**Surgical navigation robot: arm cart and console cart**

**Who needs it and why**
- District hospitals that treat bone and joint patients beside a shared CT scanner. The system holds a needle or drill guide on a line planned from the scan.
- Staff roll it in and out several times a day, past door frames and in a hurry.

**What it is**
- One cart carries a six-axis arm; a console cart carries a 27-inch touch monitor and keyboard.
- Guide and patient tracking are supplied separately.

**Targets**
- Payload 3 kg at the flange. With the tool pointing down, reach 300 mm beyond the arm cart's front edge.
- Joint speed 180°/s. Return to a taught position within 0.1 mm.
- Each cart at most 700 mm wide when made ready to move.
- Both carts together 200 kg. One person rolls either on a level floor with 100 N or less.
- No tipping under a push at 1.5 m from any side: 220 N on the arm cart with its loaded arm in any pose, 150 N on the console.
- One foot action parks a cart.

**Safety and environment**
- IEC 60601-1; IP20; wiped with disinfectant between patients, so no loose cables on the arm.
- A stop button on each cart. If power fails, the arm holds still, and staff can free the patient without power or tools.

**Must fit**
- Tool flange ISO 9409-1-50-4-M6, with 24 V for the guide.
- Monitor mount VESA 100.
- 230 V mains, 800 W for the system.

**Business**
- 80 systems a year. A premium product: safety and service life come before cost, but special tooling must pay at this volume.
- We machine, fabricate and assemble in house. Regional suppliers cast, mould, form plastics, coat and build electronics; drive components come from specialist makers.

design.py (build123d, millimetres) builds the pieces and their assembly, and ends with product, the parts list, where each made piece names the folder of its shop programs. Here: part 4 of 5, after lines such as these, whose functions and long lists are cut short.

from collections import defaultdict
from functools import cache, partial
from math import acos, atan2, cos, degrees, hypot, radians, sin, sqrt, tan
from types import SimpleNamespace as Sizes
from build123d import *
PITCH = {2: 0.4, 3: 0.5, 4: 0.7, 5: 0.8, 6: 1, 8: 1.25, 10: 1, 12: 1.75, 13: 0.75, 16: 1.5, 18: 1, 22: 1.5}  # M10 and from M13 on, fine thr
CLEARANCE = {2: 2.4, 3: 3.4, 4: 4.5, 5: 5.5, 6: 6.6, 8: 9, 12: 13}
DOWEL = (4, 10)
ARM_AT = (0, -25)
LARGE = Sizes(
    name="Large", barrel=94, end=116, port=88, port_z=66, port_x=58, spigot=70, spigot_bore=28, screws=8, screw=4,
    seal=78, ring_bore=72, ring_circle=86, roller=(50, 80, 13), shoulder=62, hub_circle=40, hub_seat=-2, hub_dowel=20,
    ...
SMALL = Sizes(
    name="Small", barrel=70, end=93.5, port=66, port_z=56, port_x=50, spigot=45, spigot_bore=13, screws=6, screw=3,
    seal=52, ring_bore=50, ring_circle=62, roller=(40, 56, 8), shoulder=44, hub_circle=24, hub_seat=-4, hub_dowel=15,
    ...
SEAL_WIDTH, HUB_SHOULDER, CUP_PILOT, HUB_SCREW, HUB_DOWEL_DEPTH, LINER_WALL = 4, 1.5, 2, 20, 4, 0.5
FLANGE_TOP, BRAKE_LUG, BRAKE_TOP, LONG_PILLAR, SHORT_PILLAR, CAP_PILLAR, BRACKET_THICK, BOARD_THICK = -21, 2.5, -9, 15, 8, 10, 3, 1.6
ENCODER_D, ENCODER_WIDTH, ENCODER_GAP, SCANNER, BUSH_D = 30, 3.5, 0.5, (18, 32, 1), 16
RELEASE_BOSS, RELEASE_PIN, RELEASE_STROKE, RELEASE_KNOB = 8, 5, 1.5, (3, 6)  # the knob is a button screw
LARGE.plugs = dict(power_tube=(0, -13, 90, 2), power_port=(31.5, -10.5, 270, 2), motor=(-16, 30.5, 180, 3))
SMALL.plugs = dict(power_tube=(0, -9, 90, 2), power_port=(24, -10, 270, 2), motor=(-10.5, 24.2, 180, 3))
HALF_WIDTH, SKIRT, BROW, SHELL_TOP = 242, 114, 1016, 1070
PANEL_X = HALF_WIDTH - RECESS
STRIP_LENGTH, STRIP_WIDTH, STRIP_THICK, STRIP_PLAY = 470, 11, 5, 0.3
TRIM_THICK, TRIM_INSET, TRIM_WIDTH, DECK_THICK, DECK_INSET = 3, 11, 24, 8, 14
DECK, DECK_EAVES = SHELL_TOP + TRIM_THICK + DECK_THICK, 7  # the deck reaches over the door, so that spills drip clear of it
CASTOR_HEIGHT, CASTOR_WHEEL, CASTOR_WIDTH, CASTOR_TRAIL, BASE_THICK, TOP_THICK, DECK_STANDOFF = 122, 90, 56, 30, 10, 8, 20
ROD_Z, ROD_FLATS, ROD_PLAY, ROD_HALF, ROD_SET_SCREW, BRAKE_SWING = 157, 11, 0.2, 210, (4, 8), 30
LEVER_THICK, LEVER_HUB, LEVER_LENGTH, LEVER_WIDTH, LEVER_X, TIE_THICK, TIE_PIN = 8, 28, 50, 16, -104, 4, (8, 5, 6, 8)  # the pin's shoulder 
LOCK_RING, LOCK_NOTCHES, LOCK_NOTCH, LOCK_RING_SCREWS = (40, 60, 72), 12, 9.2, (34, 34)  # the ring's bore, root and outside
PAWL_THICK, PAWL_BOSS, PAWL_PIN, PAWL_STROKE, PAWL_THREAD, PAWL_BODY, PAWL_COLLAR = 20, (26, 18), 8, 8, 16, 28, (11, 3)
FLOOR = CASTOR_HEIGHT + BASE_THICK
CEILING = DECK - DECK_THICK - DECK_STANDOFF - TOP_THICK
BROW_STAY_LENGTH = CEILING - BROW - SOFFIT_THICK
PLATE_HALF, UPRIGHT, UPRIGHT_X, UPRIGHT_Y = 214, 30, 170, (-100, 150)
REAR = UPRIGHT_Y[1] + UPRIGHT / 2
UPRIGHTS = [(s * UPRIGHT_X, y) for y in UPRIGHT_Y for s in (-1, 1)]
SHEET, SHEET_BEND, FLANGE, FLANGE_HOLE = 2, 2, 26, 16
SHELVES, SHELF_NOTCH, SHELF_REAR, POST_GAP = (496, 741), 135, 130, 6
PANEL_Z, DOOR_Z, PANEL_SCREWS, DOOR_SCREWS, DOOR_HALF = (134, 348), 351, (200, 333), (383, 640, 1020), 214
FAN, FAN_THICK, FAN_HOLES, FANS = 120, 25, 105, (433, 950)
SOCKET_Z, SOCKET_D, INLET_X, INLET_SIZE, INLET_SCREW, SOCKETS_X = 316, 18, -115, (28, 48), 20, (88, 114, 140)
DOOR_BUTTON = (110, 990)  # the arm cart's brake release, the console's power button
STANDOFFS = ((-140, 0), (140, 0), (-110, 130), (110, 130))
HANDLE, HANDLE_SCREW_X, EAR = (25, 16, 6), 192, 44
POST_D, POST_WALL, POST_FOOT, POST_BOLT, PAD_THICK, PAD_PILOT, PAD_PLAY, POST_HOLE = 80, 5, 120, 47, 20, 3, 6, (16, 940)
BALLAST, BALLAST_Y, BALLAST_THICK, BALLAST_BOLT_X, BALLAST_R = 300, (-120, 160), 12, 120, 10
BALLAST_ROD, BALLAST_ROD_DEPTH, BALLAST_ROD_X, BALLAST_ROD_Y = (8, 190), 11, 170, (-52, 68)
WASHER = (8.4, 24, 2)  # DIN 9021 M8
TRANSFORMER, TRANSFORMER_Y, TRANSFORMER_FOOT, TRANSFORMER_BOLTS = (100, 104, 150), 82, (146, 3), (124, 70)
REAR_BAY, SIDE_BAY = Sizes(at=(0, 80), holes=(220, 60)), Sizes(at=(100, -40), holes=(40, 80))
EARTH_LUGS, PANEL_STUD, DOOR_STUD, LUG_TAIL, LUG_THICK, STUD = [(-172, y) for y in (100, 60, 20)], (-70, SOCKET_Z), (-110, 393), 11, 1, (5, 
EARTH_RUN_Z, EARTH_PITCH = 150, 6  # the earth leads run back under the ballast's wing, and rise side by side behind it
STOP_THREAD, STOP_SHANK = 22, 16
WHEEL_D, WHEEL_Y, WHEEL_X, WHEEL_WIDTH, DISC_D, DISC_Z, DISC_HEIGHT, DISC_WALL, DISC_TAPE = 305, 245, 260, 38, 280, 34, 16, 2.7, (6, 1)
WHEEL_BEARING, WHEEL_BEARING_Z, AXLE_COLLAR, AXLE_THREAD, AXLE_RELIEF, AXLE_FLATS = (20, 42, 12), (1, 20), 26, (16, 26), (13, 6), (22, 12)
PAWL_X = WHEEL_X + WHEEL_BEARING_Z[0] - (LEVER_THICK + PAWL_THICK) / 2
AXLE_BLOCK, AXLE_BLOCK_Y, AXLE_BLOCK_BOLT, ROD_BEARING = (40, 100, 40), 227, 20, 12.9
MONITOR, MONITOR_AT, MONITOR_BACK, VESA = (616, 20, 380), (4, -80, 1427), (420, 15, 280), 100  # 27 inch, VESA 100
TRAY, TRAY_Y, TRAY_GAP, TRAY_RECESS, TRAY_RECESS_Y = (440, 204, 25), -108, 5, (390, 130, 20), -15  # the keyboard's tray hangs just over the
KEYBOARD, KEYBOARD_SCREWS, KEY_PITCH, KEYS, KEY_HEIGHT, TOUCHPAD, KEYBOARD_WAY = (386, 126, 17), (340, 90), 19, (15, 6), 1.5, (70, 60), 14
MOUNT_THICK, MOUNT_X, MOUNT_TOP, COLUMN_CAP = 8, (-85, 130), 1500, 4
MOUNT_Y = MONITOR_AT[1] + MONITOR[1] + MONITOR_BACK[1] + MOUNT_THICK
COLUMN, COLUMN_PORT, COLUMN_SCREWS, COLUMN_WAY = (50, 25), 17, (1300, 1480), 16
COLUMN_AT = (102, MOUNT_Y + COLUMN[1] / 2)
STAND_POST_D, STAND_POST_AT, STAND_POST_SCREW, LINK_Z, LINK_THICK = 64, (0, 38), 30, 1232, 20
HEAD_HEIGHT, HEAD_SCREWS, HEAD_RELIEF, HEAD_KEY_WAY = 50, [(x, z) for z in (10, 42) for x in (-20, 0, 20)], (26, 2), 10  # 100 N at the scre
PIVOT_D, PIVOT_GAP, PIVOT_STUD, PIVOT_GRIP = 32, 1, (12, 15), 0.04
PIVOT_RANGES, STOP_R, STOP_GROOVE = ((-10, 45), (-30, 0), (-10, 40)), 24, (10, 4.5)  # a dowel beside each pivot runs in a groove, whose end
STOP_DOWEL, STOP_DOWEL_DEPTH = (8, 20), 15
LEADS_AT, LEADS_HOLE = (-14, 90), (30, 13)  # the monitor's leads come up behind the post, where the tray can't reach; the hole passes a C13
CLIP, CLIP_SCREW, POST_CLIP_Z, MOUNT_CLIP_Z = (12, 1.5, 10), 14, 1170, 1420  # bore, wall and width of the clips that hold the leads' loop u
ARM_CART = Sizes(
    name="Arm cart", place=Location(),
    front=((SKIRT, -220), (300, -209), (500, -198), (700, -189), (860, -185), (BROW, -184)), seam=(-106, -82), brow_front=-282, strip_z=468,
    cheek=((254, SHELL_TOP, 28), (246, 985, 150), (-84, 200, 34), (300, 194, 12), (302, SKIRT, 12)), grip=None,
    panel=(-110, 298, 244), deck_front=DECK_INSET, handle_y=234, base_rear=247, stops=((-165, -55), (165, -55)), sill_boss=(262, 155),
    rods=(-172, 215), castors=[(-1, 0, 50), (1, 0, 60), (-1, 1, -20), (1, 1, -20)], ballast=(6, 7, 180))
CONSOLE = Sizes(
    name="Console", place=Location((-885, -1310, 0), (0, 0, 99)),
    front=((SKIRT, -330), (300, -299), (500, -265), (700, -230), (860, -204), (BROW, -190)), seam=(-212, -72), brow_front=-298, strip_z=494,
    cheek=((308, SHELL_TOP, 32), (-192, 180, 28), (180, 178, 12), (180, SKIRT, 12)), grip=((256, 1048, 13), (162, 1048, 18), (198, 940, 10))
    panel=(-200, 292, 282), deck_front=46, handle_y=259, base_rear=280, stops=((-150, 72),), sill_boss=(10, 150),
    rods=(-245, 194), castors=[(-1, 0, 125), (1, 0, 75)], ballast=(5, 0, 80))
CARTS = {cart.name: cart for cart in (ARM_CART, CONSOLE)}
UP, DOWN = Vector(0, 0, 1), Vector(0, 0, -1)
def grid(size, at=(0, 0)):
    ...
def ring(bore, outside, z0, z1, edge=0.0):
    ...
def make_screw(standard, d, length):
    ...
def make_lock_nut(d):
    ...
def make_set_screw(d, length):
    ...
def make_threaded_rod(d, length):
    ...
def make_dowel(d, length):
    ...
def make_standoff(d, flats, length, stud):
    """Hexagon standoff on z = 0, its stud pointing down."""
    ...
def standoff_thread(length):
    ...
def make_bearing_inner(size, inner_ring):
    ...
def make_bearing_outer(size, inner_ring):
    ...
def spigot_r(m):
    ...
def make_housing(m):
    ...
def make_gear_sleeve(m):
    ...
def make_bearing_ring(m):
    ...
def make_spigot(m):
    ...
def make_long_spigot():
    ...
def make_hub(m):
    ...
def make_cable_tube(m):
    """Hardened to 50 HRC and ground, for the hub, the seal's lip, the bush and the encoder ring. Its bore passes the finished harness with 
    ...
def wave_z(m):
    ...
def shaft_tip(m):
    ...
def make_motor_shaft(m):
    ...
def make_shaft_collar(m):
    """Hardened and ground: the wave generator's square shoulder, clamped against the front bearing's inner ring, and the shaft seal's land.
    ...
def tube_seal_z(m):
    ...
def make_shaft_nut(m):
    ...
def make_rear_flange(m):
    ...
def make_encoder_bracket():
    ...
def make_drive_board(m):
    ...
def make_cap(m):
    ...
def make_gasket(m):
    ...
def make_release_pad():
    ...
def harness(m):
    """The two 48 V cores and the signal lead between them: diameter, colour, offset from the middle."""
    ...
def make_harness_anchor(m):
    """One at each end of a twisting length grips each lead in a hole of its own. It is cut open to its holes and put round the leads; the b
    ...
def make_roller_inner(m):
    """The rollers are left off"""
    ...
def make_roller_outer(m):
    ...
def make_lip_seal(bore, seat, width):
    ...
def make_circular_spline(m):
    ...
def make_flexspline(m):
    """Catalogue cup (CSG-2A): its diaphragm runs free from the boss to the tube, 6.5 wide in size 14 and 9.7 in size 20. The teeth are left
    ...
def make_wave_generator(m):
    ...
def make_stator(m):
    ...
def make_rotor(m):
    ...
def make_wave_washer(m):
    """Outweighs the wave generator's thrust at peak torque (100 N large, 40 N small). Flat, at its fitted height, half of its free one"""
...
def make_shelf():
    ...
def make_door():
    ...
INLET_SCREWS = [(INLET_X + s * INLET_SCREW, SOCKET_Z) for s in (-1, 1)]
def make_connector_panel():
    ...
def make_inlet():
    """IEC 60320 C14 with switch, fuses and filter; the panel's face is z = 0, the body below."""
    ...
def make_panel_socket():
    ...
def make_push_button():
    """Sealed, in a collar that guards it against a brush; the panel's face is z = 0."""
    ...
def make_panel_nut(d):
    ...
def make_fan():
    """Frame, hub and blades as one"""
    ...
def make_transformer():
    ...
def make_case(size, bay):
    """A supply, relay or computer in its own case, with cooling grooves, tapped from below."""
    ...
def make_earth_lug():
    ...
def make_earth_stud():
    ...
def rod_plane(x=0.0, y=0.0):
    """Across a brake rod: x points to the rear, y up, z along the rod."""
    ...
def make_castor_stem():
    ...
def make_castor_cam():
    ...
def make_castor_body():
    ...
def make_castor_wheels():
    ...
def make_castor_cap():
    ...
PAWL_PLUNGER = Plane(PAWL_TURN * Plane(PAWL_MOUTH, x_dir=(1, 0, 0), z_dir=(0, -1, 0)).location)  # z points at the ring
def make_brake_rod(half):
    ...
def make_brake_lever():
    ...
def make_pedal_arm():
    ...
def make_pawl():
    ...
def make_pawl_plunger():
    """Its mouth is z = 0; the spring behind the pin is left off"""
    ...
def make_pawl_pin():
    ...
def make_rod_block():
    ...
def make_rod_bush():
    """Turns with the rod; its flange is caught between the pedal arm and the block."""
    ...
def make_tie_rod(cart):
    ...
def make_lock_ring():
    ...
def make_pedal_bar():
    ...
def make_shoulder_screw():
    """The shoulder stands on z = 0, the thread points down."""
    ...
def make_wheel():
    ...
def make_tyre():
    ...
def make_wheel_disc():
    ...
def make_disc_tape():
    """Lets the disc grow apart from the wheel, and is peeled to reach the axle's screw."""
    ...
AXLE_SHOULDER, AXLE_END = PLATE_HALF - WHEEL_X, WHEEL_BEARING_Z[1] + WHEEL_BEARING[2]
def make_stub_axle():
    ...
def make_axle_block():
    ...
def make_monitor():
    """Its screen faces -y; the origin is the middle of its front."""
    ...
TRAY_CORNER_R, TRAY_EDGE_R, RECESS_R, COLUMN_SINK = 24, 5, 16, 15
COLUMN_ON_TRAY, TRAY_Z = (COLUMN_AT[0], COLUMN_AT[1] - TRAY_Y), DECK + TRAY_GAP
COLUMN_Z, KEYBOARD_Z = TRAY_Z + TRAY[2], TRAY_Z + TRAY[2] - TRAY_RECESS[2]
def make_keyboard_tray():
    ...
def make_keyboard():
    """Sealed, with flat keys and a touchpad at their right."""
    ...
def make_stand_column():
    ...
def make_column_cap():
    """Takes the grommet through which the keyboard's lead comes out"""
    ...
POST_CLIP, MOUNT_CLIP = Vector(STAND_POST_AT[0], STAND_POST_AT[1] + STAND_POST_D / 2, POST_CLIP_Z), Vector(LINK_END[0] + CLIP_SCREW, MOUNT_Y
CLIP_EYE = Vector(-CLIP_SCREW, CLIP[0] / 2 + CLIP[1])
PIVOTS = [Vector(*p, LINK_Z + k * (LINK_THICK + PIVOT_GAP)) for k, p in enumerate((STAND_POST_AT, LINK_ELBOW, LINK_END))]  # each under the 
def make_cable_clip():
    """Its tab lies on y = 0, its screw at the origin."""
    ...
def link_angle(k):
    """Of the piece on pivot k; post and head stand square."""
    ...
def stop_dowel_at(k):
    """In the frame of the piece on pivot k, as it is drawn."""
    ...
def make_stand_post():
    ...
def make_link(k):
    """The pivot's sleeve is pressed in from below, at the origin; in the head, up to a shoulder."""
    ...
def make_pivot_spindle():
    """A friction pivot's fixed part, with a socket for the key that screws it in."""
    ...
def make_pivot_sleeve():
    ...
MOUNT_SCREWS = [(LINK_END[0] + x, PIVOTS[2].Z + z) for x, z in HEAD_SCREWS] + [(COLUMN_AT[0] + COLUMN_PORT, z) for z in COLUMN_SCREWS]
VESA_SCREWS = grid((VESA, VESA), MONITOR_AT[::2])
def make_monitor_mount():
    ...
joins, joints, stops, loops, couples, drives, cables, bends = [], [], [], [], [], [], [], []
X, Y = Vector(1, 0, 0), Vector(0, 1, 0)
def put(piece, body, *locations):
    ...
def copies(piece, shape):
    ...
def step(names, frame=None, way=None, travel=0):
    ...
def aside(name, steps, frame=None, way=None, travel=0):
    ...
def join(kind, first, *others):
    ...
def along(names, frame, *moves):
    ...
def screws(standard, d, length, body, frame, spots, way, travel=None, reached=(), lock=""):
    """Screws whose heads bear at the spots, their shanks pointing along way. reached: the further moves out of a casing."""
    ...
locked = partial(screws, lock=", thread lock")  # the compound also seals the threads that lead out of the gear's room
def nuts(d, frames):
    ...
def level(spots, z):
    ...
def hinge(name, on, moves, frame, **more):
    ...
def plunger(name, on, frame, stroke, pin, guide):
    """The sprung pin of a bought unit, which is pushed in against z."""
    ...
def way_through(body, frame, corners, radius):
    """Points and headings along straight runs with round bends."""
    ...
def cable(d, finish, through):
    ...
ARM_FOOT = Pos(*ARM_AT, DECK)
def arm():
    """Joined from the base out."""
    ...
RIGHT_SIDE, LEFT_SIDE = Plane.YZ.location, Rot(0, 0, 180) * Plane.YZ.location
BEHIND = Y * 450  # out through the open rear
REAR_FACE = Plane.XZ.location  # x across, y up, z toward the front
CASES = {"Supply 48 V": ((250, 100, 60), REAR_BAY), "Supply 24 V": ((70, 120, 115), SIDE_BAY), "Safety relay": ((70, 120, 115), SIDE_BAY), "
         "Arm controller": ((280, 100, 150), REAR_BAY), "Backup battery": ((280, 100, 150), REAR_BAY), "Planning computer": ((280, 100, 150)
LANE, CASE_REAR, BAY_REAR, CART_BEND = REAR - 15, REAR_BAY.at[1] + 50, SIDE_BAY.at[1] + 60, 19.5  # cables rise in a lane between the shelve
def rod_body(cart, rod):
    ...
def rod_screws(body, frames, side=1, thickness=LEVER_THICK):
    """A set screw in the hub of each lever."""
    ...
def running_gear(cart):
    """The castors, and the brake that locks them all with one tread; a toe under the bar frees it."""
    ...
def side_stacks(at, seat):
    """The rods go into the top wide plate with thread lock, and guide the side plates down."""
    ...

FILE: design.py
def chassis(cart):
    at, steps = cart.place, []
    steps += step(put(f"{cart.name} base plate", "frame", at * Pos(0, 0, CASTOR_HEIGHT)), *((at, UP, 200) if cart is CONSOLE else ()))
    steps += step(put("Upright", "frame", *(at * Pos(x, y, FLOOR) for x, y in UPRIGHTS)), at, UP, 30) + screws("ISO4762", 8, 25, "frame", at, level(UPRIGHTS, CASTOR_HEIGHT), UP)
    if cart is CONSOLE:
        steps += step(put("Axle block", "frame", *(at * Pos(s * AXLE_BLOCK_X, AXLE_BLOCK_Y, FLOOR) for s in (1, -1))), at, UP, 40)
        steps += screws("ISO4762", 8, 50, "frame", at, level(AXLE_BOLTS, FLOOR + AXLE_BLOCK[2]), DOWN)
    steps += running_gear(cart)
    steps += step(put("Earth lug", "frame", *(at * Pos(*p, FLOOR) for p in EARTH_LUGS)), at, UP, 20) + screws("ISO4762", 5, 10, "frame", at, level(EARTH_LUGS, FLOOR + LUG_THICK), DOWN)
    seat, (plain, wide, bolt) = FLOOR, cart.ballast
    for piece in ["Ballast"] * plain + ["Wide ballast"] * wide:
        steps += step(put(piece, "frame", at * Pos(0, 0, seat)), at, UP, 1000)
        seat += BALLAST_THICK
    steps += step(put("Washer M8", "frame", *(at * Pos(p) for p in level(BALLAST_BOLTS, seat))), at, UP, 20) + screws("ISO4762", 8, bolt, "frame", at, level(BALLAST_BOLTS, seat + WASHER[2]), DOWN)
    if cart is ARM_CART:
        foot, post, pad = put("Post foot", "frame", Pos(*ARM_AT, FLOOR)), put("Arm post", "frame", Pos(*ARM_AT, FLOOR)), put("Arm mounting plate", "frame", ARM_FOOT)
        collar, pin = put("Post collar", "frame", Pos(*ARM_AT, CEILING - BASE_THICK)), put("Dowel", "frame", ARM_FOOT * Pos(FOOT_DOWEL + DOWN * DOWEL[1] / 2))
        grommet = put("Grommet", "frame", Plane((ARM_AT[0], ARM_AT[1] + POST_D / 2, POST_HOLE[1]), z_dir=Y).location)
        # The base connector comes with its lead on, which goes down through its thread and out at the post's side.
        steps += aside("post", step(foot) + step(post, at, UP, 20) + step(collar, at, UP, 40) + step(pad, at, UP, 20) + step(pin, at, UP, 15) + step(put("Base connector", "frame", ARM_FOOT * Pos(0, 0, PAD_PILOT)), at, UP, 50)
                       + step(grommet, at, Y, 20) + step(tape := put("Mounting plate tape", "frame", ARM_FOOT), at, UP, 20), at, UP, 1000)
        steps += screws("ISO4762", 8, 20, "frame", at, level(POST_BOLTS, FLOOR + BASE_THICK), DOWN, seat - FLOOR + 40)
        join("weld", post, foot, collar, pad)  # MIG fillets, in a jig
        join("press", pad, pin)
        join("glue", pad, tape)
        join("press", post, grommet)
    steps += along(put("Isolation transformer", "frame", at * Pos(0, TRANSFORMER_Y, seat)), at, UP * 100, BEHIND) + screws("ISO4762", 5, 12, "frame", at, level(TRANSFORMER_SCREWS, seat + TRANSFORMER_FOOT[1]), DOWN, 180)
    return steps + (side_stacks(at, seat) if wide else []), seat + TRANSFORMER[2]


def shelf(cart, z, cases):
    at = cart.place
    steps = step(put("Shelf", "frame", at * Pos(0, 0, z) * Rot(0, 180, 0)))
    for name, side in cases:
        bay = CASES[name][1]
        spot = (side * bay.at[0], bay.at[1])
        steps += step(put(name, "frame", at * Pos(*spot, z)), at, UP, 20) + screws("ISO7380", 4, 8, "frame", at, level(grid(bay.holes, spot), z - SHEET), UP, 40)
    steps = aside(f"{cart.name} shelf at {z}", steps, at, Y, 450)
    inside = UPRIGHT_X - UPRIGHT / 2 - SHEET
    return steps + [s for side in (-1, 1) for s in screws("ISO7380", 4, 8, "frame", at, [(side * inside, y, z - FLANGE_HOLE) for y in UPRIGHT_Y], X * side, 20)]


def casing(cart):
    """Top plate, side panels and the white shell, which slides on from the front."""
    at = cart.place
    top = put(f"{cart.name} top plate", "frame", at * Pos(0, 0, CEILING))
    steps = step(top, at, UP, 80) + screws("ISO4762", 8, 25, "frame", at, level(UPRIGHTS, CEILING + TOP_THICK), DOWN)
    if cart is CONSOLE:
        steps += step(grommet := put("Large grommet", "frame", at * Pos(*LEADS_AT, CEILING + TOP_THICK)), at, UP, 20)
        join("press", top, grommet)
    else:
        steps += step(put("Washer M8", "frame", *(at * Pos(p) for p in level(COLLAR_BOLTS, CEILING + TOP_THICK))), at, UP, 20) + screws("ISO4762", 8, 20, "frame", at, level(COLLAR_BOLTS, CEILING + TOP_THICK + WASHER[2]), DOWN)
    steps += step(put("Brow stay", "frame", *(at * Pos(*p, CEILING) * Rot(180, 0, 0) for p in brow_stays(cart))), at, DOWN, 20)
    steps += step(put(f"{cart.name} left panel", "frame", at * Pos(-PANEL_X, 0, 0) * RIGHT_SIDE), at, -X, 60) + step(put(f"{cart.name} right panel", "frame", at * Pos(PANEL_X, 0, 0) * LEFT_SIDE), at, X, 60)
    steps += screws("ISO7380", 4, 8, "frame", at, level(PANEL_SCREWS_XY, FLOOR + SHEET), DOWN, 58, [BEHIND])
    steps += screws("ISO7380", 4, 8, "frame", at, level(PANEL_SCREWS_XY, CEILING - SHEET), UP, 30, [BEHIND])
    steps += step(put("Handle", "frame", at * Pos(0, cart.handle_y, CEILING + TOP_THICK + HANDLE[1] / 2)), at, UP, 30)
    steps += screws("ISO4762", 5, 16, "frame", at, [(s * HANDLE_SCREW_X, cart.handle_y, CEILING) for s in (-1, 1)], UP)
    front, brow, soffit = put(f"{cart.name} front shell", "frame", at), put(f"{cart.name} brow", "frame", at * Pos(0, 0, BROW)), put(f"{cart.name} soffit", "frame", at * Pos(0, 0, BROW))
    strip = put("Orange strip", "frame", at * strip_plane(cart).location * Pos(0, 0, 1 - STRIP_THICK))
    block, block_inserts = put(f"{cart.name} front block", "frame", at), put("Insert M4", "frame", *(at * Pos(*p, FLOOR) * Rot(180, 0, 0) for p in front_block_screws(cart)))
    shell = step(front) + step(strip, at, -Y, 30) + aside(f"{cart.name} front block", step(block) + step(block_inserts, at, DOWN, 20), at, Y, 200) + step(soffit, at, UP, 20) + step(brow, at, UP, 70)
    for side, word, frame in ((1, "right", RIGHT_SIDE), (-1, "left", LEFT_SIDE)):
        cheek, seats = put(f"{cart.name} {word} cheek", "frame", at * Pos(side * PANEL_X, 0, 0) * frame), [at * Pos(side * PANEL_X, y, z) * frame for y, z in cheek_bosses(cart)]
        bosses, inserts = put("Cheek boss", "frame", *seats), put("Insert M4", "frame", *(seat * Rot(180, 0, 0) for seat in seats))
        shell += aside(f"{cart.name} {word} side", step(cheek) + step(bosses, at, X * -side, 30) + step(inserts, at, X * -side, 20), at, Y, 700)
        shell += step(lap := put("Seam strip", "frame", at * seam_plane(cart, side).location), at, X * -side, 40)
        join("glue", cheek, front, brow, bosses)
        join("glue", lap, front, cheek)
        joins.extend([boss, insert, "press"] for boss, insert in zip(bosses, inserts))  # melted in with a hot tip
    join("glue", front, strip, soffit, block)
    join("glue", brow, soffit)
    join("press", block, block_inserts)
    steps += aside(f"{cart.name} shell", shell, at, -Y, 700)
    steps += screws("ISO7380", 4, 16, "frame", at, level(front_block_screws(cart), CASTOR_HEIGHT), UP) + screws("ISO7380", 4, 12, "frame", at, level(brow_stays(cart), BROW), UP)
    return steps + [s for side in (-1, 1) for s in screws("ISO7380", 4, 8, "frame", at, [(side * (PANEL_X - SHEET), y, z) for y, z in cheek_bosses(cart)], X * side, 16, [UP * 40, BEHIND])]


def monitor_post(at):
    """On the console's deck, before that is laid."""
    grommet = put("Large grommet", "frame", at * Pos(*LEADS_AT, DECK))
    join("press", ["Console deck-1"], grommet)
    return step(put("Stand post", "frame", at * Pos(*STAND_POST_AT, DECK)), at, UP, 20) + locked("ISO4762", 5, 20, "frame", at, level(STAND_POST_SCREWS, DECK - DECK_THICK), UP) + step(grommet, at, UP, 20)


def monitor_arm(at):
    """Two links and a head on friction pivots carry the monitor, and by the column the keyboard's tray. The pivots' studs go in with thread lock."""
    steps, on, under, (column_x, column_y) = [], "frame", ["Stand post-1"], COLUMN_AT
    for k, (piece, body) in enumerate((("Lower bracket link", "lower link"), ("Upper bracket link", "upper link"), ("Monitor head", "monitor"))):
        frame = at * Pos(PIVOTS[k]) * Rot(0, 0, link_angle(k))
        member, spindle, sleeve = put(piece, body, frame), put("Pivot spindle", on, frame), put("Pivot sleeve", body, frame)
        pin = put("Stop dowel", on, frame * Pos(stop_dowel_at(k) + DOWN * (PIVOT_GAP + STOP_DOWEL_DEPTH)))
        # The stud is screwed in by its key while the link is held over the dowel, so the pivot slips.
        steps += step(pin, at, UP, 15) + aside(body + " pivot", step(member) + step(spindle + sleeve, at, DOWN, 30), at, UP, 40)
        join("press", member, sleeve)
        join("press", under, pin)
        hinge(body, on, body, frame, range=list(PIVOT_RANGES[k]), holds_by=sleeve + spindle)
        stops.extend({"joint": body, "at": end, "between": member + pin} for end in PIVOT_RANGES[k])
        on, under = body, member
    tray = step(put("Keyboard tray", on, at * Pos(0, TRAY_Y, TRAY_Z))) + step(put("Keyboard", on, at * Pos(0, TRAY_Y + TRAY_RECESS_Y, KEYBOARD_Z)), at, UP, 30)
    tray += screws("ISO7380", 4, 12, on, at, level(grid(KEYBOARD_SCREWS, (0, TRAY_Y + TRAY_RECESS_Y)), TRAY_Z), UP) + step(put("Stand column", on, at * Pos(*COLUMN_AT, COLUMN_Z)), at, UP, 20)
    tray += locked("ISO4762", 5, 20, on, at, [(column_x + s * COLUMN_PORT, column_y, TRAY_Z + COLUMN_SINK) for s in (-1, 1)], UP, 50)
    cap, grommet = put("Column cap", on, at * Pos(*COLUMN_AT, MOUNT_TOP)), put("Grommet", on, at * Pos(*COLUMN_AT, MOUNT_TOP + COLUMN_CAP))
    tray += step(cap, at, UP, 20) + screws("ISO4762", 5, 12, on, at, [(column_x + s * COLUMN_PORT, column_y, MOUNT_TOP + COLUMN_CAP) for s in (-1, 1)], DOWN) + step(grommet, at, UP, 20)
    join("press", cap, grommet)
    fixing = lambda spots: locked("ISO10642", 4, 16, on, at, [(x, MOUNT_Y - MOUNT_THICK, z) for x, z in spots], Y)
    tray += step(put("Monitor mount", on, at * Pos(0, MOUNT_Y, 0) * REAR_FACE), at, -Y, 200) + fixing(MOUNT_SCREWS[len(HEAD_SCREWS):])
    steps += aside("keyboard tray", tray, at, -Y, 300) + fixing(MOUNT_SCREWS[:len(HEAD_SCREWS)]) + step(put("Monitor", on, at * Pos(MONITOR_AT)), at, -Y, 300)
    steps += screws("ISO7380", 4, 16, on, at, [(x, MOUNT_Y, z) for x, z in VESA_SCREWS], -Y)
    for body, seat in (("frame", POST_CLIP), (on, MOUNT_CLIP)):
        steps += step(put("Cable clip", body, at * Pos(seat)), at, Y, 20) + screws("ISO7380", 4, 8, body, at, [seat + Y * CLIP[1]], -Y)
    return steps


def deck(cart):
    at, under = cart.place, DECK - DECK_THICK
    top, trim = put(f"{cart.name} deck", "frame", at * Pos(0, 0, under)), put(f"{cart.name} deck trim", "frame", at * Pos(0, 0, SHELL_TOP))
    steps = step(top) + step(put("Deck standoff", "frame", *(at * Pos(x, y, under) * Rot(180, 0, 0) for x, y in STANDOFFS)), at, DOWN, 20)
    steps += step(put("Emergency stop button", "frame", *(at * Pos(*p, DECK) for p in cart.stops)), at, UP, 60) + step(put("Stop button nut", "frame", *(at * Pos(*p, under) for p in cart.stops)), at, DOWN, 50)
    steps += (monitor_post(at) if cart is CONSOLE else []) + step(trim, at, DOWN, 60)
    join("glue", top, trim)
    if cart is ARM_CART:
        steps += step(bezel := put("Foot bezel", "frame", ARM_FOOT), at, UP, 20)
        join("glue", top, bezel)
    return aside(f"{cart.name} deck", steps, at, UP, 80) + screws("ISO7380", 4, 16, "frame", at, level(STANDOFFS, CEILING), UP, 30, [BEHIND])


def rear(cart):
    at, outside = cart.place, REAR + SHEET
    facing_out = lambda x, y, z: at * Plane((x, y, z), x_dir=X, z_dir=Y).location
    facing_in = lambda y, spots: [at * Pos(x, y, z) * REAR_FACE for x, z in spots]

    def earthed(piece, frame, spot):
        sheet, stud = put(piece, "frame", frame), put("Earth stud", "frame", *facing_in(outside, [spot]))
        join("press", sheet, stud)  # self-clinching
        return step(sheet) + step(stud, at, Y, 20) + step(put("Earth lug", "frame", *facing_in(REAR, [spot])), at, -Y, 20) + nuts(5, facing_in(REAR - LUG_THICK, [spot]))

    panel = earthed("Connector panel", at * Pos(0, outside, 0) * REAR_FACE, PANEL_STUD) + step(put("Mains inlet", "frame", facing_out(INLET_X, outside, SOCKET_Z)), at, Y, 50)
    panel += screws("ISO4762", 3, 10, "frame", at, [(x, outside + 3, z) for x, z in INLET_SCREWS], -Y) + nuts(3, facing_in(REAR, INLET_SCREWS))
    panel += step(put("Panel socket", "frame", *(facing_out(x, outside, SOCKET_Z) for x in SOCKETS_X)), at, Y, 40) + step(put("Socket nut", "frame", *(facing_out(x, REAR, SOCKET_Z) for x in SOCKETS_X)), at, -Y, 40)
    fan_screws = [p for z in FANS for p in grid((FAN_HOLES, FAN_HOLES), (0, z))]
    door = earthed("Rear door", at * Plane((0, REAR, 0), x_dir=-X, z_dir=Y).location, DOOR_STUD) + step(put("Fan", "frame", *(at * Pos(0, REAR, z) * REAR_FACE for z in FANS)), at, -Y, 20)
    door += screws("ISO7380", 4, 35, "frame", at, [(x, outside, z) for x, z in fan_screws], -Y) + nuts(4, facing_in(REAR - FAN_THICK, fan_screws))
    button = put("Brake release button" if cart is ARM_CART else "Power button", "frame", facing_out(DOOR_BUTTON[0], outside, DOOR_BUTTON[1]))
    door += step(button, at, Y, 40) + step(put("Socket nut", "frame", facing_out(DOOR_BUTTON[0], REAR, DOOR_BUTTON[1])), at, -Y, 40)
    fixing = lambda heights: screws("ISO7380", 4, 8, "frame", at, [(s * UPRIGHT_X, outside, z) for s in (-1, 1) for z in heights], -Y, 160)
    hung = lambda name, steps, out, up: [{"group": f"{cart.name} {name}", "steps": steps}, *along([f"@{cart.name} {name}"], at, Y * out, UP * up, BEHIND)]
    return hung("connectors", panel, 5, 80) + fixing(PANEL_SCREWS) + hung("door", door, 30, -25) + fixing(DOOR_SCREWS)

def large_wheels(at):
    steps = []
    for side, word, frame in ((1, "right", RIGHT_SIDE), (-1, "left", LEFT_SIDE)):
        hub, body = at * Pos(side * WHEEL_X, WHEEL_Y, WHEEL_D / 2) * frame, f"{word} wheel"
        high = lambda z: hub * Pos(0, 0, z)
        axle, wheel, tyre, disc = put("Stub axle", "frame", hub), put("Wheel", body, hub), put("Tyre", body, hub), put("Wheel disc", body, high(DISC_Z + DISC_TAPE[1]))
        tape = put("Disc tape", body, high(DISC_Z))
        inner, outer = put("Bearing 6004 inner", "frame", *map(high, WHEEL_BEARING_Z)), put("Bearing 6004 outer", body, *map(high, WHEEL_BEARING_Z))
        inboard = lambda x, thickness=LEVER_THICK: x if side > 0 else -x - thickness
        pawl, pedal = at * rod_plane(inboard(PAWL_X, PAWL_THICK), CONSOLE.rods[1]).location, rod_body(CONSOLE, 1)
        lock_ring = put("Lock ring", body, at * Pos(inboard(WHEEL_X + WHEEL_BEARING_Z[0] - LEVER_THICK), WHEEL_Y, WHEEL_D / 2) * RIGHT_SIDE)
        steps += step(axle, hub, UP, 90)  # screwed in with thread lock
        mouth = pawl * PAWL_PLUNGER.location
        guide, pin = put("Pawl plunger", pedal, mouth), put("Pawl pin", f"{word} pawl pin", mouth * Pos(0, 0, PAWL_STROKE))
        steps += aside(f"{word} pawl", step(put("Pawl", pedal, pawl)) + step(guide + pin, mouth, DOWN, 40), hub, UP, 30) + rod_screws(pedal, [pawl], -1, PAWL_THICK)
        plunger(f"{word} pawl pin", pedal, mouth, PAWL_STROKE, pin, guide)
        steps += aside(body, step(wheel + tyre) + step([inner[0], outer[0]], hub, DOWN, 30) + step([inner[1], outer[1]], hub, UP, 30) + step(lock_ring, hub, DOWN, 20)
                       + screws("ISO7380", 4, 16, body, hub, level(grid(LOCK_RING_SCREWS), WHEEL_BEARING_Z[0] - LEVER_THICK), UP), hub, UP, 60)
        steps += step(put("Washer M8", "frame", high(AXLE_END)), hub, UP, 20) + locked("ISO7380", 8, 16, "frame", hub, [(0, 0, AXLE_END + WASHER[2])], DOWN) + step(tape, hub, UP, 30) + step(disc, hub, UP, 30)
        join("press", wheel, outer)
        join("press", axle, inner)
        join("glue", tape, wheel, disc)
        hinge(body, "frame", body, hub, holds_by="hand")  # rolls freely until the pedal lays its pawl in the lock ring
    return steps


def cart_wiring(cart, transformer_top):
    at, (low, high) = cart.place, SHELVES
    route = lambda d, corners, body="frame": way_through(body, at, corners, min(CART_BEND, 3.5 * d))
    lay = lambda d, colour, *corners: cable(d, colour, route(d, corners))
    lane = lambda x, y, z, at_y=LANE: [(x, at_y, z), (x, y, z)]  # from the lane forward to a terminal
    socket = lambda k, x: [(SOCKETS_X[k], REAR - 20, SOCKET_Z), (SOCKETS_X[k], REAR - 50, SOCKET_Z), (SOCKETS_X[k], REAR - 50, SOCKET_Z + 60), (x, LANE + 6, low - 40)]
    from_transformer = lambda s: [(s * 35, TRANSFORMER_Y, transformer_top), (s * 35, TRANSFORMER_Y, transformer_top + 22), (s * 88, LANE - 20, transformer_top + 22), (s * 88, LANE, low - 10)]
    inlet, (stop_x, stop_y), roof = REAR + SHEET - 37, cart.stops[0], high + 150
    stop = [(stop_x, stop_y, DECK - 44), (stop_x, stop_y, 1005), (-125, LANE, 920)]
    button = [(DOOR_BUTTON[0], y, DOOR_BUTTON[1]) for y in (REAR - 20, REAR - 60)]
    lay(6, "black", (INLET_X, inlet, SOCKET_Z + 10), (INLET_X, inlet - CART_BEND, SOCKET_Z + 10), (-TRANSFORMER[0] / 2, inlet - CART_BEND, SOCKET_Z + 10))
    from_lug = lambda k, *heights: [(EARTH_LUGS[k][0], EARTH_LUGS[k][1] + LUG_TAIL, z) for z in (FLOOR + LUG_THICK, *heights)]
    to_stud = lambda stud, y: [(stud[0], v, stud[1] + LUG_TAIL) for v in (y, REAR - LUG_THICK)]
    riser = EARTH_LUGS[0][1] + LUG_TAIL
    past_wing = lambda k, top: from_lug(k, EARTH_RUN_Z + k * EARTH_PITCH) + [(EARTH_LUGS[k][0] - k * EARTH_PITCH, riser, z) for z in (EARTH_RUN_Z + k * EARTH_PITCH, top)]
    lay(3, "green", *from_lug(0, SOCKET_Z - 12), *((INLET_X - 8, y, SOCKET_Z - 12) for y in (riser, inlet)))
    lay(3, "green", *past_wing(1, SOCKET_Z + 48), (PANEL_STUD[0], 120, SOCKET_Z + 48), *to_stud(PANEL_STUD, 120))
    lay(3, "green", *past_wing(2, DOOR_STUD[1] + LUG_TAIL), *to_stud(DOOR_STUD, riser))
    lay(6, "black", *from_transformer(-1), *lane(-88, CASE_REAR, low + 30))
    lay(3, "black", (FAN / 2, LANE, FANS[1] - 45), (FAN / 2 + 15, LANE, FANS[1] - 45), *lane(FAN / 2 + 15, CASE_REAR, high + 115))
    lay(3, "black", (FAN / 2, LANE, FANS[0] + 45), (FAN / 2 + 12, LANE, FANS[0] + 45), *lane(FAN / 2 + 12, CASE_REAR, high + 70))
    lay(5, "blue", *socket(0, 110), *lane(110, CASE_REAR, high + 70, LANE + 6))
    lay(5, "blue", *socket(1, 119), *lane(119, CASE_REAR, high + 100, LANE + 6))
    lay(4, "yellow", *button, (*button[1][:2], roof))
    if cart is ARM_CART:
        battery = lambda x, y: [(x, SIDE_BAY.at[1], z) for z in (high + 115, roof + 25)] + [(x, y, roof + 25)]
        lay(6, "black", *from_transformer(1), *lane(88, BAY_REAR, low + 80))
        lay(6, "red", *lane(-20, CASE_REAR, low + 30)[::-1], *lane(-78, BAY_REAR, low + 80))
        lay(6, "red", *lane(-95, BAY_REAR, low + 102)[::-1], *lane(-95, CASE_REAR, high + 35))
        lay(4, "red", *lane(100, BAY_REAR, low + 102)[::-1], (100, LANE, roof + 25), *battery(100, LANE)[:2][::-1])
        lay(4, "red", *battery(80, REAR_BAY.at[1]), (80, REAR_BAY.at[1], roof))
        lay(4, "red", *lane(78, BAY_REAR, low + 102, LANE - 8)[::-1], *lane(-78, BAY_REAR, low + 102, LANE - 8))
        lay(4, "yellow", *lane(-110, BAY_REAR, low + 102)[::-1], *lane(-110, CASE_REAR, high + 70))
        lay(4, "yellow", *stop, *lane(-125, BAY_REAR, low + 102))
        # The second stop button's lead passes in front of the post to the first, in series with it
        lay(4, "yellow", *((*cart.stops[1], z) for z in (DECK - 44, 1015)), (0, -85, 1015), *((stop_x + 6, stop_y, z) for z in (1015, DECK - 44)))
        lay(4, "yellow", *socket(2, 128), (128, LANE + 6, low + 60), *lane(-115, BAY_REAR, low + 75, LANE + 6))
        for d, colour, side in harness(LARGE):
            lay(d, colour, (side, REAR_BAY.at[1], roof), (side, REAR_BAY.at[1], POST_HOLE[1]), (side, ARM_AT[1], POST_HOLE[1]), (side, ARM_AT[1], DECK + PAD_PILOT - 30))
    else:
        back, (x, y) = MOUNT_Y - MOUNT_THICK, COLUMN_AT
        lay(6, "black", *lane(-100, CASE_REAR, low + 120)[::-1], *lane(-100, CASE_REAR, high + 35))
        mains = [*lane(95, CASE_REAR, low + 120)[::-1], (95, LANE, roof + 20)]
        for d, (dx, dy), source, (plug_x, plug_z) in ((6, (3, 0), mains, (190, 1365)), (5, (-2.5, -2), [], (170, 1355)), (4, (-2, 3), [], (150, 1345))):
            hole_at, post, mount = Vector(LEADS_AT) + (dx, dy), POST_CLIP + CLIP_EYE + (dx, dy), MOUNT_CLIP + CLIP_EYE + (dx, -dy)
            rising = [*source, hole_at + UP * (985 if source else roof), hole_at + UP * (DECK + 15), post + DOWN * 20, post + UP * 15, post + (0, 25, 90)]
            falling = [mount + UP * 15, (mount.X, mount.Y, plug_z), (x - COLUMN[0], back + 50, plug_z), (plug_x, back + 50, plug_z), (plug_x, back, plug_z)]
            cable(d, "black", route(d, rising) + route(d, falling, "monitor"))  # the free arch between is the arm's slack
        keyboard = [(x, v, TRAY_Z + TRAY[2] / 2) for v in (TRAY_Y + TRAY_RECESS_Y + KEYBOARD[1] / 2, y)]
        cable(3, "black", route(3, [*keyboard, (x, y, MOUNT_TOP + 30), (x, back, MOUNT_TOP + 30)], "monitor"))
        lay(4, "yellow", *socket(2, 128), (128, LANE + 6, low + 180), (-125, LANE + 6, low + 220), *stop[::-1])


def build_cart(cart, lower, upper):
    steps, transformer_top = chassis(cart)
    cart_wiring(cart, transformer_top)
    return steps + shelf(cart, SHELVES[0], lower) + shelf(cart, SHELVES[1], upper) + casing(cart) + deck(cart) + rear(cart)


def console():
    return build_cart(CONSOLE, [("Backup battery", 1)], [("Planning computer", 1)]) + large_wheels(CONSOLE.place) + monitor_arm(CONSOLE.place)


order = build_cart(ARM_CART, [("Supply 48 V", 1), ("Safety relay", -1), ("Supply 24 V", 1)], [("Arm controller", 1), ("Release battery", 1)]) + arm() + console()

if __name__ == "__main__":
    assembly = Compound(children=[
        *copies("Arm cart base plate", make_base_plate(ARM_CART)),  # Arm cart base plate
        *copies("Upright", make_upright()),  # Upright
        *copies("Castor stem", make_castor_stem()),  # Castor stem
        *copies("Castor cam", make_castor_cam()),  # Castor cam
        *copies("Castor body", make_castor_body()),  # Castor body
        *copies("Castor wheels", make_castor_wheels()),  # Castor wheels
        *copies("Castor cap", make_castor_cap()),  # Castor cap
        *copies("Brake rod", make_brake_rod(ROD_HALF)),  # Brake rod
        *copies("Brake lever", make_brake_lever()),  # Brake lever
        *copies("Pedal arm", make_pedal_arm()),  # Pedal arm
        *copies("Pedal bar", make_pedal_bar()),  # Pedal bar
        *copies("Rod block", make_rod_block()),  # Rod block
        *copies("Rod bush", make_rod_bush()),  # Rod bush
        *copies("Arm cart tie rod", make_tie_rod(ARM_CART)),  # Arm cart tie rod
        *copies("Shoulder screw, thread lock", make_shoulder_screw()),  # Shoulder screw, thread lock
        *copies("Earth lug", make_earth_lug()),  # Earth lug
        *copies("Ballast", make_ballast()),  # Ballast
        *copies("Wide ballast", make_wide_ballast()),  # Wide ballast
        *copies("Side ballast", make_side_ballast()),  # Side ballast
        *copies("Ballast rod, thread lock", make_threaded_rod(*BALLAST_ROD)),  # Ballast rod, thread lock
        *copies("Lock nut M8", make_lock_nut(8)),  # Lock nut M8
        *copies("Washer M8", ring(*WASHER[:2], 0, WASHER[2])),  # Washer M8
        *copies("Post foot", make_post_foot()),  # Post foot
        *copies("Arm post", make_arm_post()),  # Arm post
        *copies("Post collar", make_post_collar()),  # Post collar
        *copies("Arm mounting plate", make_arm_pad()),  # Arm mounting plate
        *copies("Dowel", make_dowel(*DOWEL)),  # Dowel
        *copies("Grommet", make_grommet(POST_HOLE[0], 10)),  # Grommet
        *copies("Large grommet", make_grommet(*LEADS_HOLE)),  # Large grommet
        *copies("Mounting plate tape", make_pad_tape()),  # Mounting plate tape
        *copies("Base connector", make_base_connector()),  # Base connector
        *copies("Isolation transformer", make_transformer()),  # Isolation transformer
        *copies("Shelf", make_shelf()),  # Shelf
        *copies("Supply 48 V", make_case(*CASES["Supply 48 V"])),  # Supply 48 V
        *copies("Safety relay", make_case(*CASES["Safety relay"])),  # Safety relay
        *copies("Supply 24 V", make_case(*CASES["Supply 24 V"])),  # Supply 24 V
        *copies("Arm controller", make_case(*CASES["Arm controller"])),  # Arm controller
        *copies("Release battery", make_case(*CASES["Release battery"])),  # Release battery
        *copies("Arm cart top plate", make_top_plate(ARM_CART)),  # Arm cart top plate
        *copies("Arm cart left panel", make_left_panel(ARM_CART)),  # Arm cart left panel
        *copies("Arm cart right panel", make_right_panel(ARM_CART)),  # Arm cart right panel
        *copies("Handle", make_handle()),  # Handle
        *copies("Arm cart front shell", make_front_shell(ARM_CART)),  # Arm cart front shell
        *copies("Arm cart brow", make_brow(ARM_CART)),  # Arm cart brow
        *copies("Arm cart soffit", make_soffit(ARM_CART)),  # Arm cart soffit
        *copies("Arm cart front block", make_front_block(ARM_CART)),  # Arm cart front block
        *copies("Seam strip", make_seam_strip()),  # Seam strip
        *copies("Brow stay", make_standoff(4, 7, BROW_STAY_LENGTH, 6)),  # Brow stay
        *copies("Orange strip", make_strip()),  # Orange strip
        *copies("Arm cart right cheek", make_right_cheek(ARM_CART)),  # Arm cart right cheek
        *copies("Cheek boss", make_cheek_boss()),  # Cheek boss
        *copies("Insert M4", make_insert()),  # Insert M4
        *copies("Arm cart left cheek", make_left_cheek(ARM_CART)),  # Arm cart left cheek
        *copies("Arm cart deck", make_deck(ARM_CART)),  # Arm cart deck
        *copies("Arm cart deck trim", make_trim(ARM_CART)),  # Arm cart deck trim
        *copies("Foot bezel", make_foot_bezel()),  # Foot bezel
        *copies("Deck standoff", make_standoff(4, 7, DECK_STANDOFF, 4)),  # Deck standoff
        *copies("Emergency stop button", make_stop_button()),  # Emergency stop button
        *copies("Stop button nut", make_panel_nut(STOP_THREAD)),  # Stop button nut
        *copies("Connector panel", make_connector_panel()),  # Connector panel
        *copies("Earth stud", make_earth_stud()),  # Earth stud
        *copies("Lock nut M5", make_lock_nut(5)),  # Lock nut M5
        *copies("Mains inlet", make_inlet()),  # Mains inlet
        *copies("Lock nut M3", make_lock_nut(3)),  # Lock nut M3
        *copies("Panel socket", make_panel_socket()),  # Panel socket
        *copies("Socket nut", make_panel_nut(SOCKET_D)),  # Socket nut
        *copies("Rear door", make_door()),  # Rear door
        *copies("Brake release button", make_push_button()),  # Brake release button
        *copies("Power button", make_push_button()),  # Power button
        *copies("Fan", make_fan()),  # Fan
        *copies("Lock nut M4", make_lock_nut(4)),  # Lock nut M4
        *copies("Large housing", make_housing(LARGE)),  # Large housing
        *copies("Large shaft seal", make_lip_seal(LARGE.collar, *LARGE.shaft_seal)),  # Large shaft seal
        *copies("Large stator", make_stator(LARGE)),  # Large stator
        *copies("Bearing 6804 inner", make_bearing_inner(LARGE.ball, LARGE.inner_ring)),  # Bearing 6804 inner
        *copies("Bearing 6804 outer", make_bearing_outer(LARGE.ball, LARGE.inner_ring)),  # Bearing 6804 outer
        *copies("Large motor shaft", make_motor_shaft(LARGE)),  # Large motor shaft
        *copies("Large shaft collar", make_shaft_collar(LARGE)),  # Large shaft collar
        *copies("Large rotor", make_rotor(LARGE)),  # Large rotor
        *copies("Large rear flange", make_rear_flange(LARGE)),  # Large rear flange
        *copies("Large wave washer", make_wave_washer(LARGE)),  # Large wave washer
        *copies("Large flexspline", make_flexspline(LARGE)),  # Large flexspline
        *copies("Large wave generator", make_wave_generator(LARGE)),  # Large wave generator
        *copies("Large shaft nut", make_shaft_nut(LARGE)),  # Large shaft nut
        *copies("Large tube seal", make_lip_seal(LARGE.tube, *LARGE.tube_seal)),  # Large tube seal
        *copies("Large output hub", make_hub(LARGE)),  # Large output hub
        *copies("Large circular spline", make_circular_spline(LARGE)),  # Large circular spline
        *copies("Large gear sleeve", make_gear_sleeve(LARGE)),  # Large gear sleeve
        *copies("Large cable tube", make_cable_tube(LARGE)),  # Large cable tube
        *copies("Large liner bush", make_liner_bush(LARGE)),  # Large liner bush
        *copies("Large harness anchor", make_harness_anchor(LARGE)),  # Large harness anchor
        *copies("Large crossed roller bearing inner", make_roller_inner(LARGE)),  # Large crossed roller bearing inner
        *copies("Large crossed roller bearing outer", make_roller_outer(LARGE)),  # Large crossed roller bearing outer
        *copies("Large bearing ring", make_bearing_ring(LARGE)),  # Large bearing ring
        *copies("Large output seal", make_lip_seal(2 * spigot_r(LARGE), LARGE.seal, SEAL_WIDTH)),  # Large output seal
        *copies("Large spigot", make_spigot(LARGE)),  # Large spigot
        *copies("Large brake", make_brake(LARGE)),  # Large brake
        *copies("Large brake disc", make_brake_disc(LARGE)),  # Large brake disc
        *copies("Large brake release plunger", make_release_plunger()),  # Large brake release plunger
        *copies("Large motor encoder ring", make_motor_encoder_ring(LARGE)),  # Large motor encoder ring
        *copies("Large output encoder ring", make_output_encoder_ring(LARGE)),  # Large output encoder ring
        *copies("Long pillar", make_standoff(3, 5, LONG_PILLAR, 8)),  # Long pillar
        *copies("Encoder bracket", make_encoder_bracket()),  # Encoder bracket
        *copies("Large tube bush", make_tube_bush(LARGE)),  # Large tube bush
        *copies("Large drive board", make_drive_board(LARGE)),  # Large drive board
        *copies("Motor encoder head", make_scanner(2)),  # Motor encoder head
        *copies("Output encoder head", make_scanner(CLEARANCE[2])),  # Output encoder head
        *copies("Short pillar", make_standoff(3, 5, SHORT_PILLAR, 6)),  # Short pillar
        *copies("Cap pillar", make_standoff(3, 5, CAP_PILLAR, 6)),  # Cap pillar
        *copies("Large cap gasket", make_gasket(LARGE)),  # Large cap gasket
        *copies("Large cap", make_cap(LARGE)),  # Large cap
        *copies("Small housing", make_housing(SMALL)),  # Small housing
        *copies("Small shaft seal", make_lip_seal(SMALL.collar, *SMALL.shaft_seal)),  # Small shaft seal
        *copies("Small stator", make_stator(SMALL)),  # Small stator
        *copies("Bearing 6802 inner", make_bearing_inner(SMALL.ball, SMALL.inner_ring)),  # Bearing 6802 inner
        *copies("Bearing 6802 outer", make_bearing_outer(SMALL.ball, SMALL.inner_ring)),  # Bearing 6802 outer
        *copies("Small motor shaft", make_motor_shaft(SMALL)),  # Small motor shaft
        *copies("Small shaft collar", make_shaft_collar(SMALL)),  # Small shaft collar
        *copies("Small rotor", make_rotor(SMALL)),  # Small rotor
        *copies("Small rear flange", make_rear_flange(SMALL)),  # Small rear flange
        *copies("Small wave washer", make_wave_washer(SMALL)),  # Small wave washer
        *copies("Small flexspline", make_flexspline(SMALL)),  # Small flexspline
        *copies("Small wave generator", make_wave_generator(SMALL)),  # Small wave generator
        *copies("Small shaft nut", make_shaft_nut(SMALL)),  # Small shaft nut
        *copies("Small tube seal", make_lip_seal(SMALL.tube, *SMALL.tube_seal)),  # Small tube seal
        *copies("Small output hub", make_hub(SMALL)),  # Small output hub
        *copies("Small circular spline", make_circular_spline(SMALL)),  # Small circular spline
        *copies("Small gear sleeve", make_gear_sleeve(SMALL)),  # Small gear sleeve
        *copies("Small cable tube", make_cable_tube(SMALL)),  # Small cable tube
        *copies("Small liner bush", make_liner_bush(SMALL)),  # Small liner bush
        *copies("Small harness anchor", make_harness_anchor(SMALL)),  # Small harness anchor
        *copies("Small crossed roller bearing inner", make_roller_inner(SMALL)),  # Small crossed roller bearing inner
        *copies("Small crossed roller bearing outer", make_roller_outer(SMALL)),  # Small crossed roller bearing outer
        *copies("Small bearing ring", make_bearing_ring(SMALL)),  # Small bearing ring
        *copies("Small output seal", make_lip_seal(2 * spigot_r(SMALL), SMALL.seal, SEAL_WIDTH)),  # Small output seal
        *copies("Small spigot", make_spigot(SMALL)),  # Small spigot
        *copies("Small brake", make_brake(SMALL)),  # Small brake
        *copies("Small brake disc", make_brake_disc(SMALL)),  # Small brake disc
        *copies("Small brake release plunger", make_release_plunger()),  # Small brake release plunger
        *copies("Small motor encoder ring", make_motor_encoder_ring(SMALL)),  # Small motor encoder ring
        *copies("Small output encoder ring", make_output_encoder_ring(SMALL)),  # Small output encoder ring
        *copies("Small tube bush", make_tube_bush(SMALL)),  # Small tube bush
        *copies("Small drive board", make_drive_board(SMALL)),  # Small drive board
        *copies("Small cap gasket", make_gasket(SMALL)),  # Small cap gasket
        *copies("Small cap", make_cap(SMALL)),  # Small cap
        *copies("Release pad", make_release_pad()),  # Release pad
        *copies("Long spigot", make_long_spigot()),  # Long spigot
        *copies("Tool flange", make_tool_flange()),  # Tool flange
        *copies("Tool socket", make_tool_socket()),  # Tool socket
        *copies("Flange cover", make_flange_cover()),  # Flange cover
        *copies("Arm base", make_arm_base()),  # Arm base
        *copies("Upper arm", make_upper_arm()),  # Upper arm
        *copies("Forearm", make_forearm()),  # Forearm
        *copies("Console base plate", make_base_plate(CONSOLE)),  # Console base plate
        *copies("Axle block", make_axle_block()),  # Axle block
        *copies("Wheel brake rod", make_brake_rod(PAWL_X + PAWL_THICK)),  # Wheel brake rod
        *copies("Console tie rod", make_tie_rod(CONSOLE)),  # Console tie rod
        *copies("Pawl", make_pawl()),  # Pawl
        *copies("Pawl plunger", make_pawl_plunger()),  # Pawl plunger
        *copies("Pawl pin", make_pawl_pin()),  # Pawl pin
        *copies("Lock ring", make_lock_ring()),  # Lock ring
        *copies("Backup battery", make_case(*CASES["Backup battery"])),  # Backup battery
        *copies("Planning computer", make_case(*CASES["Planning computer"])),  # Planning computer
        *copies("Console top plate", make_top_plate(CONSOLE)),  # Console top plate
        *copies("Console left panel", make_left_panel(CONSOLE)),  # Console left panel
        *copies("Console right panel", make_right_panel(CONSOLE)),  # Console right panel
        *copies("Console front shell", make_front_shell(CONSOLE)),  # Console front shell
        *copies("Console brow", make_brow(CONSOLE)),  # Console brow
        *copies("Console soffit", make_soffit(CONSOLE)),  # Console soffit
        *copies("Console front block", make_front_block(CONSOLE)),  # Console front block
        *copies("Console right cheek", make_right_cheek(CONSOLE)),  # Console right cheek
        *copies("Console left cheek", make_left_cheek(CONSOLE)),  # Console left cheek
        *copies("Console deck", make_deck(CONSOLE)),  # Console deck
        *copies("Console deck trim", make_trim(CONSOLE)),  # Console deck trim
        *copies("Keyboard tray", make_keyboard_tray()),  # Keyboard tray
        *copies("Keyboard", make_keyboard()),  # Keyboard
        *copies("Stand column", make_stand_column()),  # Stand column
        *copies("Column cap", make_column_cap()),  # Column cap
        *copies("Stand post", make_stand_post()),  # Stand post
        *copies("Stop dowel", make_dowel(*STOP_DOWEL)),  # Stop dowel
        *copies("Lower bracket link", make_link(0)),  # Lower bracket link
        *copies("Upper bracket link", make_link(1)),  # Upper bracket link
        *copies("Monitor head", make_link(2)),  # Monitor head
        *copies("Pivot spindle", make_pivot_spindle()),  # Pivot spindle
        *copies("Pivot sleeve", make_pivot_sleeve()),  # Pivot sleeve
        *copies("Monitor mount", make_monitor_mount()),  # Monitor mount
        *copies("Cable clip", make_cable_clip()),  # Cable clip
        *copies("Stub axle", make_stub_axle()),  # Stub axle
        *copies("Wheel", make_wheel()),  # Wheel
        *copies("Tyre", make_tyre()),  # Tyre
        *copies("Wheel disc", make_wheel_disc()),  # Wheel disc
        *copies("Disc tape", make_disc_tape()),  # Disc tape
        *copies("Bearing 6004 inner", make_bearing_inner(WHEEL_BEARING, 27)),  # Bearing 6004 inner
        *copies("Bearing 6004 outer", make_bearing_outer(WHEEL_BEARING, 27)),  # Bearing 6004 outer
        *copies("Monitor", make_monitor()),  # Monitor
        *copies("Button screw M3x6, thread lock", make_screw("ISO7380", 3, 6)),  # Button screw M3x6, thread lock
        *copies("Button screw M4x8", make_screw("ISO7380", 4, 8)),  # Button screw M4x8
        *copies("Button screw M4x12", make_screw("ISO7380", 4, 12)),  # Button screw M4x12
        *copies("Button screw M4x16", make_screw("ISO7380", 4, 16)),  # Button screw M4x16
        *copies("Button screw M4x35", make_screw("ISO7380", 4, 35)),  # Button screw M4x35
        *copies("Button screw M8x16, thread lock", make_screw("ISO7380", 8, 16)),  # Button screw M8x16, thread lock
        *copies("Cap screw M2x12", make_screw("ISO4762", 2, 12)),  # Cap screw M2x12
        *copies("Cap screw M3x8, thread lock", make_screw("ISO4762", 3, 8)),  # Cap screw M3x8, thread lock
        *copies("Cap screw M3x10", make_screw("ISO4762", 3, 10)),  # Cap screw M3x10
        *copies("Cap screw M3x12, thread lock", make_screw("ISO4762", 3, 12)),  # Cap screw M3x12, thread lock
        *copies("Cap screw M3x16, thread lock", make_screw("ISO4762", 3, 16)),  # Cap screw M3x16, thread lock
        *copies("Cap screw M3x20, thread lock", make_screw("ISO4762", 3, 20)),  # Cap screw M3x20, thread lock
        *copies("Cap screw M3x35, thread lock", make_screw("ISO4762", 3, 35)),  # Cap screw M3x35, thread lock
        *copies("Cap screw M4x8, thread lock", make_screw("ISO4762", 4, 8)),  # Cap screw M4x8, thread lock
        *copies("Cap screw M4x20, thread lock", make_screw("ISO4762", 4, 20)),  # Cap screw M4x20, thread lock
        *copies("Cap screw M5x10", make_screw("ISO4762", 5, 10)),  # Cap screw M5x10
        *copies("Cap screw M5x12", make_screw("ISO4762", 5, 12)),  # Cap screw M5x12
        *copies("Cap screw M5x12, thread lock", make_screw("ISO4762", 5, 12)),  # Cap screw M5x12, thread lock
        *copies("Cap screw M5x16", make_screw("ISO4762", 5, 16)),  # Cap screw M5x16
        *copies("Cap screw M5x20, thread lock", make_screw("ISO4762", 5, 20)),  # Cap screw M5x20, thread lock
        *copies("Cap screw M6x16, thread lock", make_screw("ISO4762", 6, 16)),  # Cap screw M6x16, thread lock
        *copies("Cap screw M6x20, thread lock", make_screw("ISO4762", 6, 20)),  # Cap screw M6x20, thread lock
        *copies("Cap screw M6x50, thread lock", make_screw("ISO4762", 6, 50)),  # Cap screw M6x50, thread lock
        *copies("Cap screw M8x20", make_screw("ISO4762", 8, 20)),  # Cap screw M8x20
        *copies("Cap screw M8x25", make_screw("ISO4762", 8, 25)),  # Cap screw M8x25
        *copies("Cap screw M8x50", make_screw("ISO4762", 8, 50)),  # Cap screw M8x50
        *copies("Cap screw M8x80", make_screw("ISO4762", 8, 80)),  # Cap screw M8x80
        *copies("Cap screw M8x180", make_screw("ISO4762", 8, 180)),  # Cap screw M8x180

        *copies("Countersunk screw M3x8, thread lock", make_screw("ISO10642", 3, 8)),  # Countersunk screw M3x8, thread lock
        *copies("Countersunk screw M3x16, thread lock", make_screw("ISO10642", 3, 16)),  # Countersunk screw M3x16, thread lock
        *copies("Countersunk screw M4x16, thread lock", make_screw("ISO10642", 4, 16)),  # Countersunk screw M4x16, thread lock
        *copies("Set screw M2x6, thread lock", make_set_screw(2, 6)),  # Set screw M2x6, thread lock
        *copies("Set screw M4x8, thread lock", make_set_screw(4, 8)),  # Set screw M4x8, thread lock
    ])

    WHITE, DARK, BLACK, ORANGE, SILVER = "#eef1f4 paint", "#565862 paint", "#2c2e33 paint", "#f06a14 paint", "aluminium"
    AL, AL_SHEET, AL_PROFILE, STEEL = "aluminium 6061-T6", "aluminium 5052-H32", "aluminium 6063-T6", "mild steel S235"
    made = lambda name, material, finish: {name: {"folder": name.lower().replace(" ", "_"), "material": material, "finish": finish}}
    bought = lambda name, what, finish, grams, material="steel", **more: {name: {"bought": what, "finish": finish, "material": material, "grams": grams, **more}}
    thread = lambda male, d, start, end, pitch=None: {"male": male, "d": d, "pitch": pitch or PITCH[d], "from": list(start), "to": list(end)}
    standoff = lambda name, d, length, stud, grams: bought(name, f"hexagon standoff M{d}x{length}, male and female", "nickel", grams, threads=[
        thread(True, d, (0, 0, 0), (0, 0, -stud)), thread(False, d, (0, 0, length), (0, 0, length - standoff_thread(length)))])
    case = lambda name, what, finish, grams: bought(name, what, finish, grams, "aluminium", threads=[thread(False, 4, (*p, 0), (*p, 9)) for p in grid(CASES[name][1].holes)])

    pieces = {}
    for cart in CARTS.values():
        for piece, material, finish in (("front shell", "ABS", WHITE), ("left cheek", "ABS", WHITE), ("right cheek", "ABS", WHITE), ("brow", "ABS", WHITE), ("soffit", "ABS", "white plastic"),
                                        ("left panel", AL_SHEET, DARK), ("right panel", AL_SHEET, DARK), ("deck", AL, "#4a4e56 paint"), ("deck trim", AL_SHEET, "#d9541a paint"),
                                        ("base plate", STEEL, BLACK), ("top plate", AL, SILVER), ("front block", "ABS", "white plastic"), ("tie rod", STEEL, "zinc steel")):
            pieces |= made(f"{cart.name} {piece}", material, finish)
    for m in (LARGE, SMALL):
        for piece, material, finish in (("housing", "aluminium A356", ORANGE), ("cap", AL, SILVER), ("bearing ring", AL, ORANGE), ("spigot", "aluminium 7075-T6", SILVER), ("output hub", "steel C45", "blackened steel"),
                                        ("cable tube", "stainless steel 420", "stainless steel"), ("motor shaft", "alloy steel 42CrMo4", "steel"), ("rear flange", AL, SILVER), ("cap gasket", "foam", "black rubber"),
                                        ("shaft nut", "aluminium 7075-T6", SILVER), ("drive board", "FR4", "green"), ("gear sleeve", "aluminium 7075-T6", SILVER), ("shaft collar", "bearing steel 100Cr6", "steel"),
                                        ("harness anchor", "rubber NBR", "black rubber")):
            pieces |= made(f"{m.name} {piece}", material, finish)
        pieces[f"{m.name} motor shaft"]["threads"] = [thread(True, m.nut, (0, 0, shaft_tip(m)), (0, 0, wave_z(m)[0] + 0.5))]
        pieces[f"{m.name} shaft nut"]["threads"] = [thread(False, m.nut, (0, 0, wave_z(m)[0]), (0, 0, tube_seal_z(m)))]
        g, n = m.grams, m.name
        gear, motor = f"strain wave reducer size {m.gear}, 100:1, high-torque cup type component set (CSG-2A), hollow wave generator, two dowel holes", f"frameless brushless motor {m.stator[1]}x{m.rotor[2]}, 48 V {m.motor}"
        roller, brake = "crossed roller bearing {}x{}x{}".format(*m.roller), f"spring-applied disc brake 24 V {m.brake_torque} with self-returning hand release"
        for piece, what, finish, grams, material in (
                ("crossed roller bearing inner", roller, "steel", g["roller"][0], "steel"), ("crossed roller bearing outer", roller, "steel", g["roller"][1], "steel"),
                ("circular spline", gear, "steel", g["spline"], "steel"), ("flexspline", gear, "steel", g["cup"], "steel"), ("wave generator", gear, "steel", g["wave"], "steel"),
                ("stator", motor, "copper", g["stator"], "steel"), ("rotor", motor, "nickel", g["rotor"], "steel"),
                ("brake", brake, "zinc steel", g["brake"][0], "steel"), ("brake disc", brake, "blackened steel", g["brake"][1], "steel"), ("brake release plunger", brake, "steel", 1, "steel"),
                ("motor encoder ring", f"inductive encoder ring {ENCODER_D}x{m.shaft_end}, 17 bit", "blackened steel", 9, "steel"),
                ("output encoder ring", f"absolute inductive encoder ring {ENCODER_D}x{m.tube}, 20 bit", "blackened steel", 10, "steel"),
                ("output seal", f"rotary lip seal {m.spigot}x{m.seal}x{SEAL_WIDTH}", "black rubber", 4, "rubber NBR"),
                ("shaft seal", "rotary lip seal {}x{}x{}".format(m.collar, *m.shaft_seal), "black rubber", 1, "rubber NBR"),
                ("tube seal", "rotary lip seal {}x{}x{}".format(m.tube, *m.tube_seal), "black rubber", 0.6, "rubber NBR"),
                ("wave washer", f"wave spring washer for bearing {m.bearing}, 2 free, 1 fitted, {m.preload} N", "blackened steel", 1, "spring steel"),
                ("liner bush", f"slit nylon sleeve {m.tube_bore}x{LINER_WALL}", "white plastic", 2 if m is LARGE else 1, "PA12"),
                ("tube bush", f"plain bush {m.tube}x{BUSH_D}x{BRACKET_THICK}", "bronze", 1 if m is LARGE else 2.5, "sintered bronze")):
            pieces |= bought(f"{n} {piece}", what, finish, grams, material)
        pieces[f"{n} brake release plunger"]["threads"] = [thread(False, RELEASE_KNOB[0], (0, 0, 0), (0, 0, -RELEASE_KNOB[1] - 1))]
        for ring_name, h in ring_threads(m).items():
            pieces[f"{n} {ring_name} encoder ring"]["threads"] = [thread(False, h.d, h.at, h.at + h.along * h.depth)]
